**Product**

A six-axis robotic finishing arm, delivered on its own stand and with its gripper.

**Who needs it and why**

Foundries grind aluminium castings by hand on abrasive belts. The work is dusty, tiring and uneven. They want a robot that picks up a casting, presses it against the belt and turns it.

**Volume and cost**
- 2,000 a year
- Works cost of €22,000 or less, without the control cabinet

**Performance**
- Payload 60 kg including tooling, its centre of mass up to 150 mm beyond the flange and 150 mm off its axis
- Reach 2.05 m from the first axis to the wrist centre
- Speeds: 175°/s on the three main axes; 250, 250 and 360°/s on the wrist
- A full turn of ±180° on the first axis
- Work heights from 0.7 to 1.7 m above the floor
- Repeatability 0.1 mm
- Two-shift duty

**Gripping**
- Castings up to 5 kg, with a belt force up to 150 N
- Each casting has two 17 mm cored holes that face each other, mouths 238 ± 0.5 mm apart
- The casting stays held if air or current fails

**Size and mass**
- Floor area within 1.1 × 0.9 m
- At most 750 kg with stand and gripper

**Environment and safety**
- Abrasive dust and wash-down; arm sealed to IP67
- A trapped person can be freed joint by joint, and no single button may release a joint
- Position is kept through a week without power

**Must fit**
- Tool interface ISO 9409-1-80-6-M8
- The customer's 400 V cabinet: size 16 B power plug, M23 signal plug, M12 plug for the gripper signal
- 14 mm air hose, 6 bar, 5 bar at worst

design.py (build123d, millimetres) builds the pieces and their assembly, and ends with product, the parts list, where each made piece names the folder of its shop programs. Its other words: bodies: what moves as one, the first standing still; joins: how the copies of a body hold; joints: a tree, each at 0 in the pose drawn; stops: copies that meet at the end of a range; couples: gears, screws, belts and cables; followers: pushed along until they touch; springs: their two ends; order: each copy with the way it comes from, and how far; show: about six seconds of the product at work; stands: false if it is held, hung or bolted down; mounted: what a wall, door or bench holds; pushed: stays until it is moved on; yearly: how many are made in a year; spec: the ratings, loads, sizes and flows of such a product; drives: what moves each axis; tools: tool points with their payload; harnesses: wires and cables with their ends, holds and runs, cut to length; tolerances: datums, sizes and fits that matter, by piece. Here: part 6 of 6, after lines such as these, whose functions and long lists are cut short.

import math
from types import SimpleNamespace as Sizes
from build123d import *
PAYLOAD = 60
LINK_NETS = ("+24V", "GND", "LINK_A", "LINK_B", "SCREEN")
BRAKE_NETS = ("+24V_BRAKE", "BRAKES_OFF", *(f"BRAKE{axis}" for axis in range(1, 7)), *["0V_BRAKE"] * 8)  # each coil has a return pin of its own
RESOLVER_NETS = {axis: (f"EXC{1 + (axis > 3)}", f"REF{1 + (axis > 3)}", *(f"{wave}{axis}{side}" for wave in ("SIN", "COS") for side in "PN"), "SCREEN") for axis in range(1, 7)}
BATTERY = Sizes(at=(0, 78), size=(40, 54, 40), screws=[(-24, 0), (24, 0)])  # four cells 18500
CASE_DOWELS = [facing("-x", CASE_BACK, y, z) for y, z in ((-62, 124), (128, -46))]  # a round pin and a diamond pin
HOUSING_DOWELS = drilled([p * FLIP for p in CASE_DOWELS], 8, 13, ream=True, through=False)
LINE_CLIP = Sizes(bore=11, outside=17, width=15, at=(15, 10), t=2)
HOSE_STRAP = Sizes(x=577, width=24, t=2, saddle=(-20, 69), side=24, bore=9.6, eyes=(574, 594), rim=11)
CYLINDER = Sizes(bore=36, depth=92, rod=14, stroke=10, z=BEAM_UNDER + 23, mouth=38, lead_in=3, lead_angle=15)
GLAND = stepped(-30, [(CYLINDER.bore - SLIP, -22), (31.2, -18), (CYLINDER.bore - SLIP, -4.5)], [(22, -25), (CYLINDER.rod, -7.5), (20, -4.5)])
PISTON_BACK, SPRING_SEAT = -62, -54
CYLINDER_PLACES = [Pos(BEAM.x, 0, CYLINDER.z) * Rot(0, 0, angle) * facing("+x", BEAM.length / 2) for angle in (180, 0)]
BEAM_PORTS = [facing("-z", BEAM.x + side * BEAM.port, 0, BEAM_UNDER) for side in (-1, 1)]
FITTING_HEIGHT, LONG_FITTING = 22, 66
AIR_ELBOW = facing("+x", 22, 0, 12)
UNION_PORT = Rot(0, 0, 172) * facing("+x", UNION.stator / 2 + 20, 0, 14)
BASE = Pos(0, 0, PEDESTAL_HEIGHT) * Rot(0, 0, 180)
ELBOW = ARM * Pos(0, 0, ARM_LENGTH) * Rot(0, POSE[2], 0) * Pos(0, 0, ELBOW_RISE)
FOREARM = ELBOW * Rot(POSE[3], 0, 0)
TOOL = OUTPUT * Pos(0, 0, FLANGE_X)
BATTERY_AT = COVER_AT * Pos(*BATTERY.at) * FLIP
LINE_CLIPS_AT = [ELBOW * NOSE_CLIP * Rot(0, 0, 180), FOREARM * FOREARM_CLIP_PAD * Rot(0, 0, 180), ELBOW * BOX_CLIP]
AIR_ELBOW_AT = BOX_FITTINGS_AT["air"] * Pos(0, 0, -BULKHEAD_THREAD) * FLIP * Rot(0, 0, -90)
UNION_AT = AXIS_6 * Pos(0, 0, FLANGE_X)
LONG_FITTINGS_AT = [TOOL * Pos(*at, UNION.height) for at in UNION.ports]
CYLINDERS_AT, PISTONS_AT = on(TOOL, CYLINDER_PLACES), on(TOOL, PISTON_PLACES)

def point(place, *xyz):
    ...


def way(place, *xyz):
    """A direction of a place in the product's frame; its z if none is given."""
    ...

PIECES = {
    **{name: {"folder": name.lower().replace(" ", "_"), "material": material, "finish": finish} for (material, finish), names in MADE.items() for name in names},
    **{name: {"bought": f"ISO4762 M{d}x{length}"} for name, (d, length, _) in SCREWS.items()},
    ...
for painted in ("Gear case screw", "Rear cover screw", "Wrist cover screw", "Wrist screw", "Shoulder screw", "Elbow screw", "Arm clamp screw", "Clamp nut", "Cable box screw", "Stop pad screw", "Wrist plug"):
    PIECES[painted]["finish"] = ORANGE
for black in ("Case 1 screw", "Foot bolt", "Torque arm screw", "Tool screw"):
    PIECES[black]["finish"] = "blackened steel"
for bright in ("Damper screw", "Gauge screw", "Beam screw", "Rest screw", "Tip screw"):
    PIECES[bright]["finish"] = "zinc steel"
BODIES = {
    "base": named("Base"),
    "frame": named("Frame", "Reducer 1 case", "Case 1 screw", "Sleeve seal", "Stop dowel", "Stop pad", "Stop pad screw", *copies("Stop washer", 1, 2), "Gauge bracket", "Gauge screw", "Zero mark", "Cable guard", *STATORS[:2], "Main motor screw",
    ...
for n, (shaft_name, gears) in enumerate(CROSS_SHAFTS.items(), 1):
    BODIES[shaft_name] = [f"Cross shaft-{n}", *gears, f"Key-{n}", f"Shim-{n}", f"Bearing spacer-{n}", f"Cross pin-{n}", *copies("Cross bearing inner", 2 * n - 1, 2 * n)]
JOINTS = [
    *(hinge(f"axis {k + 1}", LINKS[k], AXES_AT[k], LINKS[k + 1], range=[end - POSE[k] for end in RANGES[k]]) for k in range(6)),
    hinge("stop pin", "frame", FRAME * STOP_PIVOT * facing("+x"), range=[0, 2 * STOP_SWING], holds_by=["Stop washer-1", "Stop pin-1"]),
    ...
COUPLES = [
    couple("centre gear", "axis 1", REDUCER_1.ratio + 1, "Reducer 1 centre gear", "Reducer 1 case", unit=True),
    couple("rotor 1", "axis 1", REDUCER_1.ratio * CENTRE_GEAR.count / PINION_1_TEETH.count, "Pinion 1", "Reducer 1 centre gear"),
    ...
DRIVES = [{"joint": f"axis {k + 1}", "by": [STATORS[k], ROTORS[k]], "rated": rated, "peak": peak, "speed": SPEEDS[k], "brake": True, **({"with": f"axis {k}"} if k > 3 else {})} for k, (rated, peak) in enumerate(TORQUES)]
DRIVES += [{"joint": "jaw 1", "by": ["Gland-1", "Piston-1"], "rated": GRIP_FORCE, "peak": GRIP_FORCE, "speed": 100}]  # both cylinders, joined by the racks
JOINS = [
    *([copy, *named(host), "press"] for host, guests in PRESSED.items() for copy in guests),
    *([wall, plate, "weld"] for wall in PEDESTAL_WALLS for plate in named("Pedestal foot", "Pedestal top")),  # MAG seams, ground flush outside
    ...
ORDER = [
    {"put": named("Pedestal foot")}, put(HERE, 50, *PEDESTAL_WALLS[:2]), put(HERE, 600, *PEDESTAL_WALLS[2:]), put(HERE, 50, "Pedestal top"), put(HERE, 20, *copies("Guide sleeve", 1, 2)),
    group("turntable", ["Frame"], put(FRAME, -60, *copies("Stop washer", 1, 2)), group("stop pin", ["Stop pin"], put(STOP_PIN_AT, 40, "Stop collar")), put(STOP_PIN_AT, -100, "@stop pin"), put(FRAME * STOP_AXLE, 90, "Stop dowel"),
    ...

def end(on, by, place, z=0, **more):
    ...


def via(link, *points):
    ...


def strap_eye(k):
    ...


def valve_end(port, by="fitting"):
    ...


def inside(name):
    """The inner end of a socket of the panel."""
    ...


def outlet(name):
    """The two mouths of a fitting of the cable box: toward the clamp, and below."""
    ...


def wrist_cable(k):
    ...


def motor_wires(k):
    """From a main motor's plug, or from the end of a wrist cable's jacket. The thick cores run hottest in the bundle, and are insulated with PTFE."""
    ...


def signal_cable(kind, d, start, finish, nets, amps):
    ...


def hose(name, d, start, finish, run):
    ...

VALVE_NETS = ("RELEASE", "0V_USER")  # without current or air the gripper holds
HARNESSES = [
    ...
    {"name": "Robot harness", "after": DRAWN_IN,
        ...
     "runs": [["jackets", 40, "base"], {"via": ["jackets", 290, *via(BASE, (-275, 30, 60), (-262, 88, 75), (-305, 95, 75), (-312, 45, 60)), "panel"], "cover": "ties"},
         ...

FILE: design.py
              {"via": ["wrist box", 620, *via(ELBOW, (215, 35, -168), (165, 145, -120), (80, 215, -20), (-10, 262, 45), (-70, 235, 52)), "wrist bay"], "cover": "orange sleeve"},
              {"via": ["signal box", 635, *via(ELBOW, (236, 40, -158), (180, 158, -116), (90, 232, -35), (-10, 264, 25), (-70, 235, 34)), "signal bay"], "cover": "orange sleeve"},
              ["wrist bay", 53, "wrist 4", 150, "m4"], ["wrist bay", 55, "wrist 5", 112, "m5"], ["wrist bay", 55, "wrist 6", 230, *via(ELBOW, (-95, 30, 42)), "m6"],
              ["signal bay", 53, "signal 4", 150, *via(ELBOW, (-79, 50, 58)), "s4"], ["signal bay", 54, "signal 5", 110, "s5"], ["signal bay", 54, "signal 6", 240, *via(ELBOW, (-102, 35, 10)), "s6"]],
     "wires": [["PE", "panel.PE", "earth.1", "6 mm2 green-yellow flex"], ["PE", "bond.1", "earth.2", "2.5 mm2 green-yellow flex"],
               *([BRAKE_NETS[pin - 1], f"panel.{k}", f"brakes.{pin}", f"0.75 mm2 {colour} flex", 3.3] for k, (pin, colour) in enumerate(((1, "red"), (2, "orange"), (9, "blue")), 19)),
               *(wire for k in range(6) for wire in motor_wires(k))],
     "cables": [*(wrist_cable(k) for k in (3, 4, 5)), *(signal_cable("7x0.14 screened twisted pair torsion robot cable", 5, f"r{k}", f"s{k}", RESOLVER_NETS[k], 0.03) for k in range(1, 7)),
                signal_cable("2x0.25 robot cable", 4, "user", "outlet", VALVE_NETS, 0.13), {"kind": "orange PU hose 14x10", "d": 14, "from": "air in", "to": "air out"}]},
    {"name": "Link", "after": "Lid screw-7",
     "ends": {"socket": end("Signal socket-1", "solder", inside("signal")), "board": {"board": "Measuring board-1", "ref": "J1"}},
     "runs": [["socket", 195, *via(BASE, (-285, -40, 125), (-300, 25, 135)), "board"]], "cables": [signal_cable("5x0.25 screened twisted pair cable", 4.8, "socket", "board", LINK_NETS, 0.35)]},
    {"name": "Battery lead", "after": "Board screw-13",
     "ends": {"pack": end("Battery-1", "lead", BATTERY_AT * Pos(-10, 18, BATTERY.size[2])), "board": {"board": "Measuring board-1", "ref": "J8"}},
     "runs": [["pack", 66, "board"]], "wires": [["VBAT", "pack.1", "board.1", "AWG26 red", 0.1], ["GND", "pack.2", "board.2", "AWG26 black", 0.1]]},
    # Hose and cable cross axis 4 side by side, between two clips. They stand out as a bow on the left, and wind up alike either way
    {"name": "Valve lines", "after": "Valve screw-1",
     "ends": {"outlet": end("User outlet-1", "M12 4", outlet("user")[1], exit=way(ELBOW, 0, 1, 0)), "coil": valve_end("coil", "M8 3"),
              "air": end("Air elbow-1", "fitting", AIR_ELBOW_AT * AIR_ELBOW), "valve": valve_end("in")},
     "holds": {**{name: {"by": f"Line clip-{k}", "at": point(place, 0, *LINE_CLIP.at), "along": way(place, 1, 0, 0)} for k, (name, place) in enumerate(zip(("nose", "forearm", "box"), LINE_CLIPS_AT), 1)},
               "strap": strap_eye(0)},
     "runs": [["outlet", 275, *via(ELBOW, (244, 140, -272), (272, 176, -288), (320, 138, -268), (314, 96, -218)), "box"],
              ["air", 300, *via(ELBOW, (258, 115, -260), (268, 172, -284), (320, 140, -268), (314, 96, -218)), "box"],
              ["box", 255, *via(ELBOW, (298, 90, -115), (256, 108, -50), (260, 108, 5)), "nose"],
              ["nose", 660, *via(ELBOW, (355, 145, 20), (340, 250, 30), (400, 305, 35), (465, 245, 40), (472, 120, 48)), "forearm"],
              ["forearm", 165, *via(FOREARM, (568, 70, 32), (578, 45, 62)), "strap"], ["strap", 290, *via(FOREARM, (600, -78, 40), (677, -112, 8), (735, -128, 0)), "valve"],
              ["strap", 420, *via(FOREARM, (600, -62, 86), (680, -74, 110), (760, -100, 117), (838, -120, 91)), "coil"]],
     "cables": [signal_cable("blue 2x0.25 robot cable", 4, "outlet", "coil", VALVE_NETS, 0.13), {"kind": "blue PU hose 6x4", "d": 6, "from": "air", "to": "valve"}]},
    # Both exhausts are led back over the forearm, so that they blow no grit about the work
    {"name": "Exhaust hoses", "after": "Valve screw-1",
     "ends": {"main": valve_end("exhaust"), "pilot": valve_end("pilot"),
              "vent": {"by": "open", "body": "forearm", "at": point(FOREARM, HOSE_STRAP.eyes[1], HOSE_STRAP.side, HOSE_STRAP.saddle[1]), "out": way(FOREARM, 0, -1, 0)}},
     "holds": {"strap": strap_eye(1)},
     "runs": [["main", 325, *via(FOREARM, (818, -131, 72), (778, -120, 100), (720, -100, 108), (635, -70, 88)), "strap", 44, "vent"],
              ["pilot", 435, *via(FOREARM, (905, -148, 32), (842, -135, 71), (757, -112, 103), (671, -80, 104), (612, -60, 80)), "strap"]],
     "cables": [{"kind": f"blue PU hose {d}x{inner}", "d": d, "from": port, "to": "vent"} for port, d, inner in (("main", 6, 4), ("pilot", 4, 2.5))]},
    hose("Wrist hose", 6, valve_end("out"), end("Union stator-1", "fitting", UNION_AT * UNION_PORT),
         [370, *via(FOREARM, (845, -133, 70), (800, -122, 104), (812, -112, 140), (879, -104, 153), (950, -106, 149))]),  # one arch holds all the slack of axis 5
    *(hose(f"Gripper hose {k}", 6, end(f"Long fitting-{k}", "fitting", mouth, LONG_FITTING), end(f"Push fitting-{k}", "fitting", TOOL * port, FITTING_HEIGHT), run)
      for k, (mouth, port, run) in enumerate(zip(LONG_FITTINGS_AT, BEAM_PORTS, ([82], [160, *via(TOOL, (4, -2, 124), (22, 24, 120), (62, 20, 118), (90, 6, 140))])), 1)),
]

JAWS_IN, JAWS_OUT = ({"jaw 1": at} for at in (-CYLINDER.stroke, 0))
product = {
    "name": "Six-axis finishing robot",
    "yearly": 2000,
    "pieces": PIECES,
    "bodies": BODIES,
    "joins": JOINS,
    "joints": JOINTS,
    "stops": [{"joint": f"jaw {k}", "at": -CYLINDER.stroke, "between": [f"Piston-{k}", "Gripper beam-1"]} for k in (1, 2)],
    "couples": COUPLES,
    "followers": [{"joint": "stop pin", "between": ["Stop pin-1", "Base-1"], "pushed": True}],
    "drives": DRIVES,
    "springs": [{"copy": f"Grip spring-{k}", "from": ["flange", point(at, 0, 0, -CYLINDER.depth)], "to": [f"jaw {k}", point(at, 0, 0, SPRING_SEAT)]} for k, at in enumerate(CYLINDERS_AT, 1)],
    "tools": [{"on": "Tool flange-1", "at": point(TOOL, 0, 0), "payload_kg": PAYLOAD}],
    "tolerances": {piece: {"general": "ISO 2768-mK", "features": [{"at": point(place, 0, 0, -6), "size": "H7", "position": 0.04} for place in dowels]}
                   for piece, dowels in (("Elbow housing", HOUSING_DOWELS.places), ("Gear case", CASE_DOWELS))},
    "order": ORDER,
    "harnesses": HARNESSES,
    "show": [{"move": {"axis 1": -70, "axis 2": 40, "axis 3": -25, "axis 4": -30, "axis 5": 117, "axis 6": -45, **JAWS_IN}, "seconds": 1.5},
             {"move": JAWS_OUT, "seconds": 0.4},
             {"move": {"axis 1": 20, "axis 2": 15, "axis 3": -45, "axis 4": -30, "axis 5": 90, "axis 6": 0}, "seconds": 1.4},
             {"move": {"axis 1": 35, "axis 2": 25, "axis 3": -50, "axis 4": 40, "axis 5": 130, "axis 6": 200}, "seconds": 1.5},
             {"move": {f"axis {k}": 0 for k in range(1, 7)}, "seconds": 1.3},
             {"move": JAWS_IN, "seconds": 0.3}, {"move": JAWS_OUT, "seconds": 0.3}],
    "stands": False,
    "mounted": ["Pedestal foot-1"],
    "spec": {"grams": 707000, "volts": 400, "ip": 67, "mates": [["Tool flange-1", "PCD 80"]],
             "flows": [{"of": "air", "bar": 6, "in": point(TOOL * port, 0, 0, FITTING_HEIGHT - 2), "out": point(TOOL * place, 0, 2 - CYLINDER.bore / 2, GLAND.start - 5), "bore": 2} for port, place in zip(BEAM_PORTS, CYLINDER_PLACES)]},
}
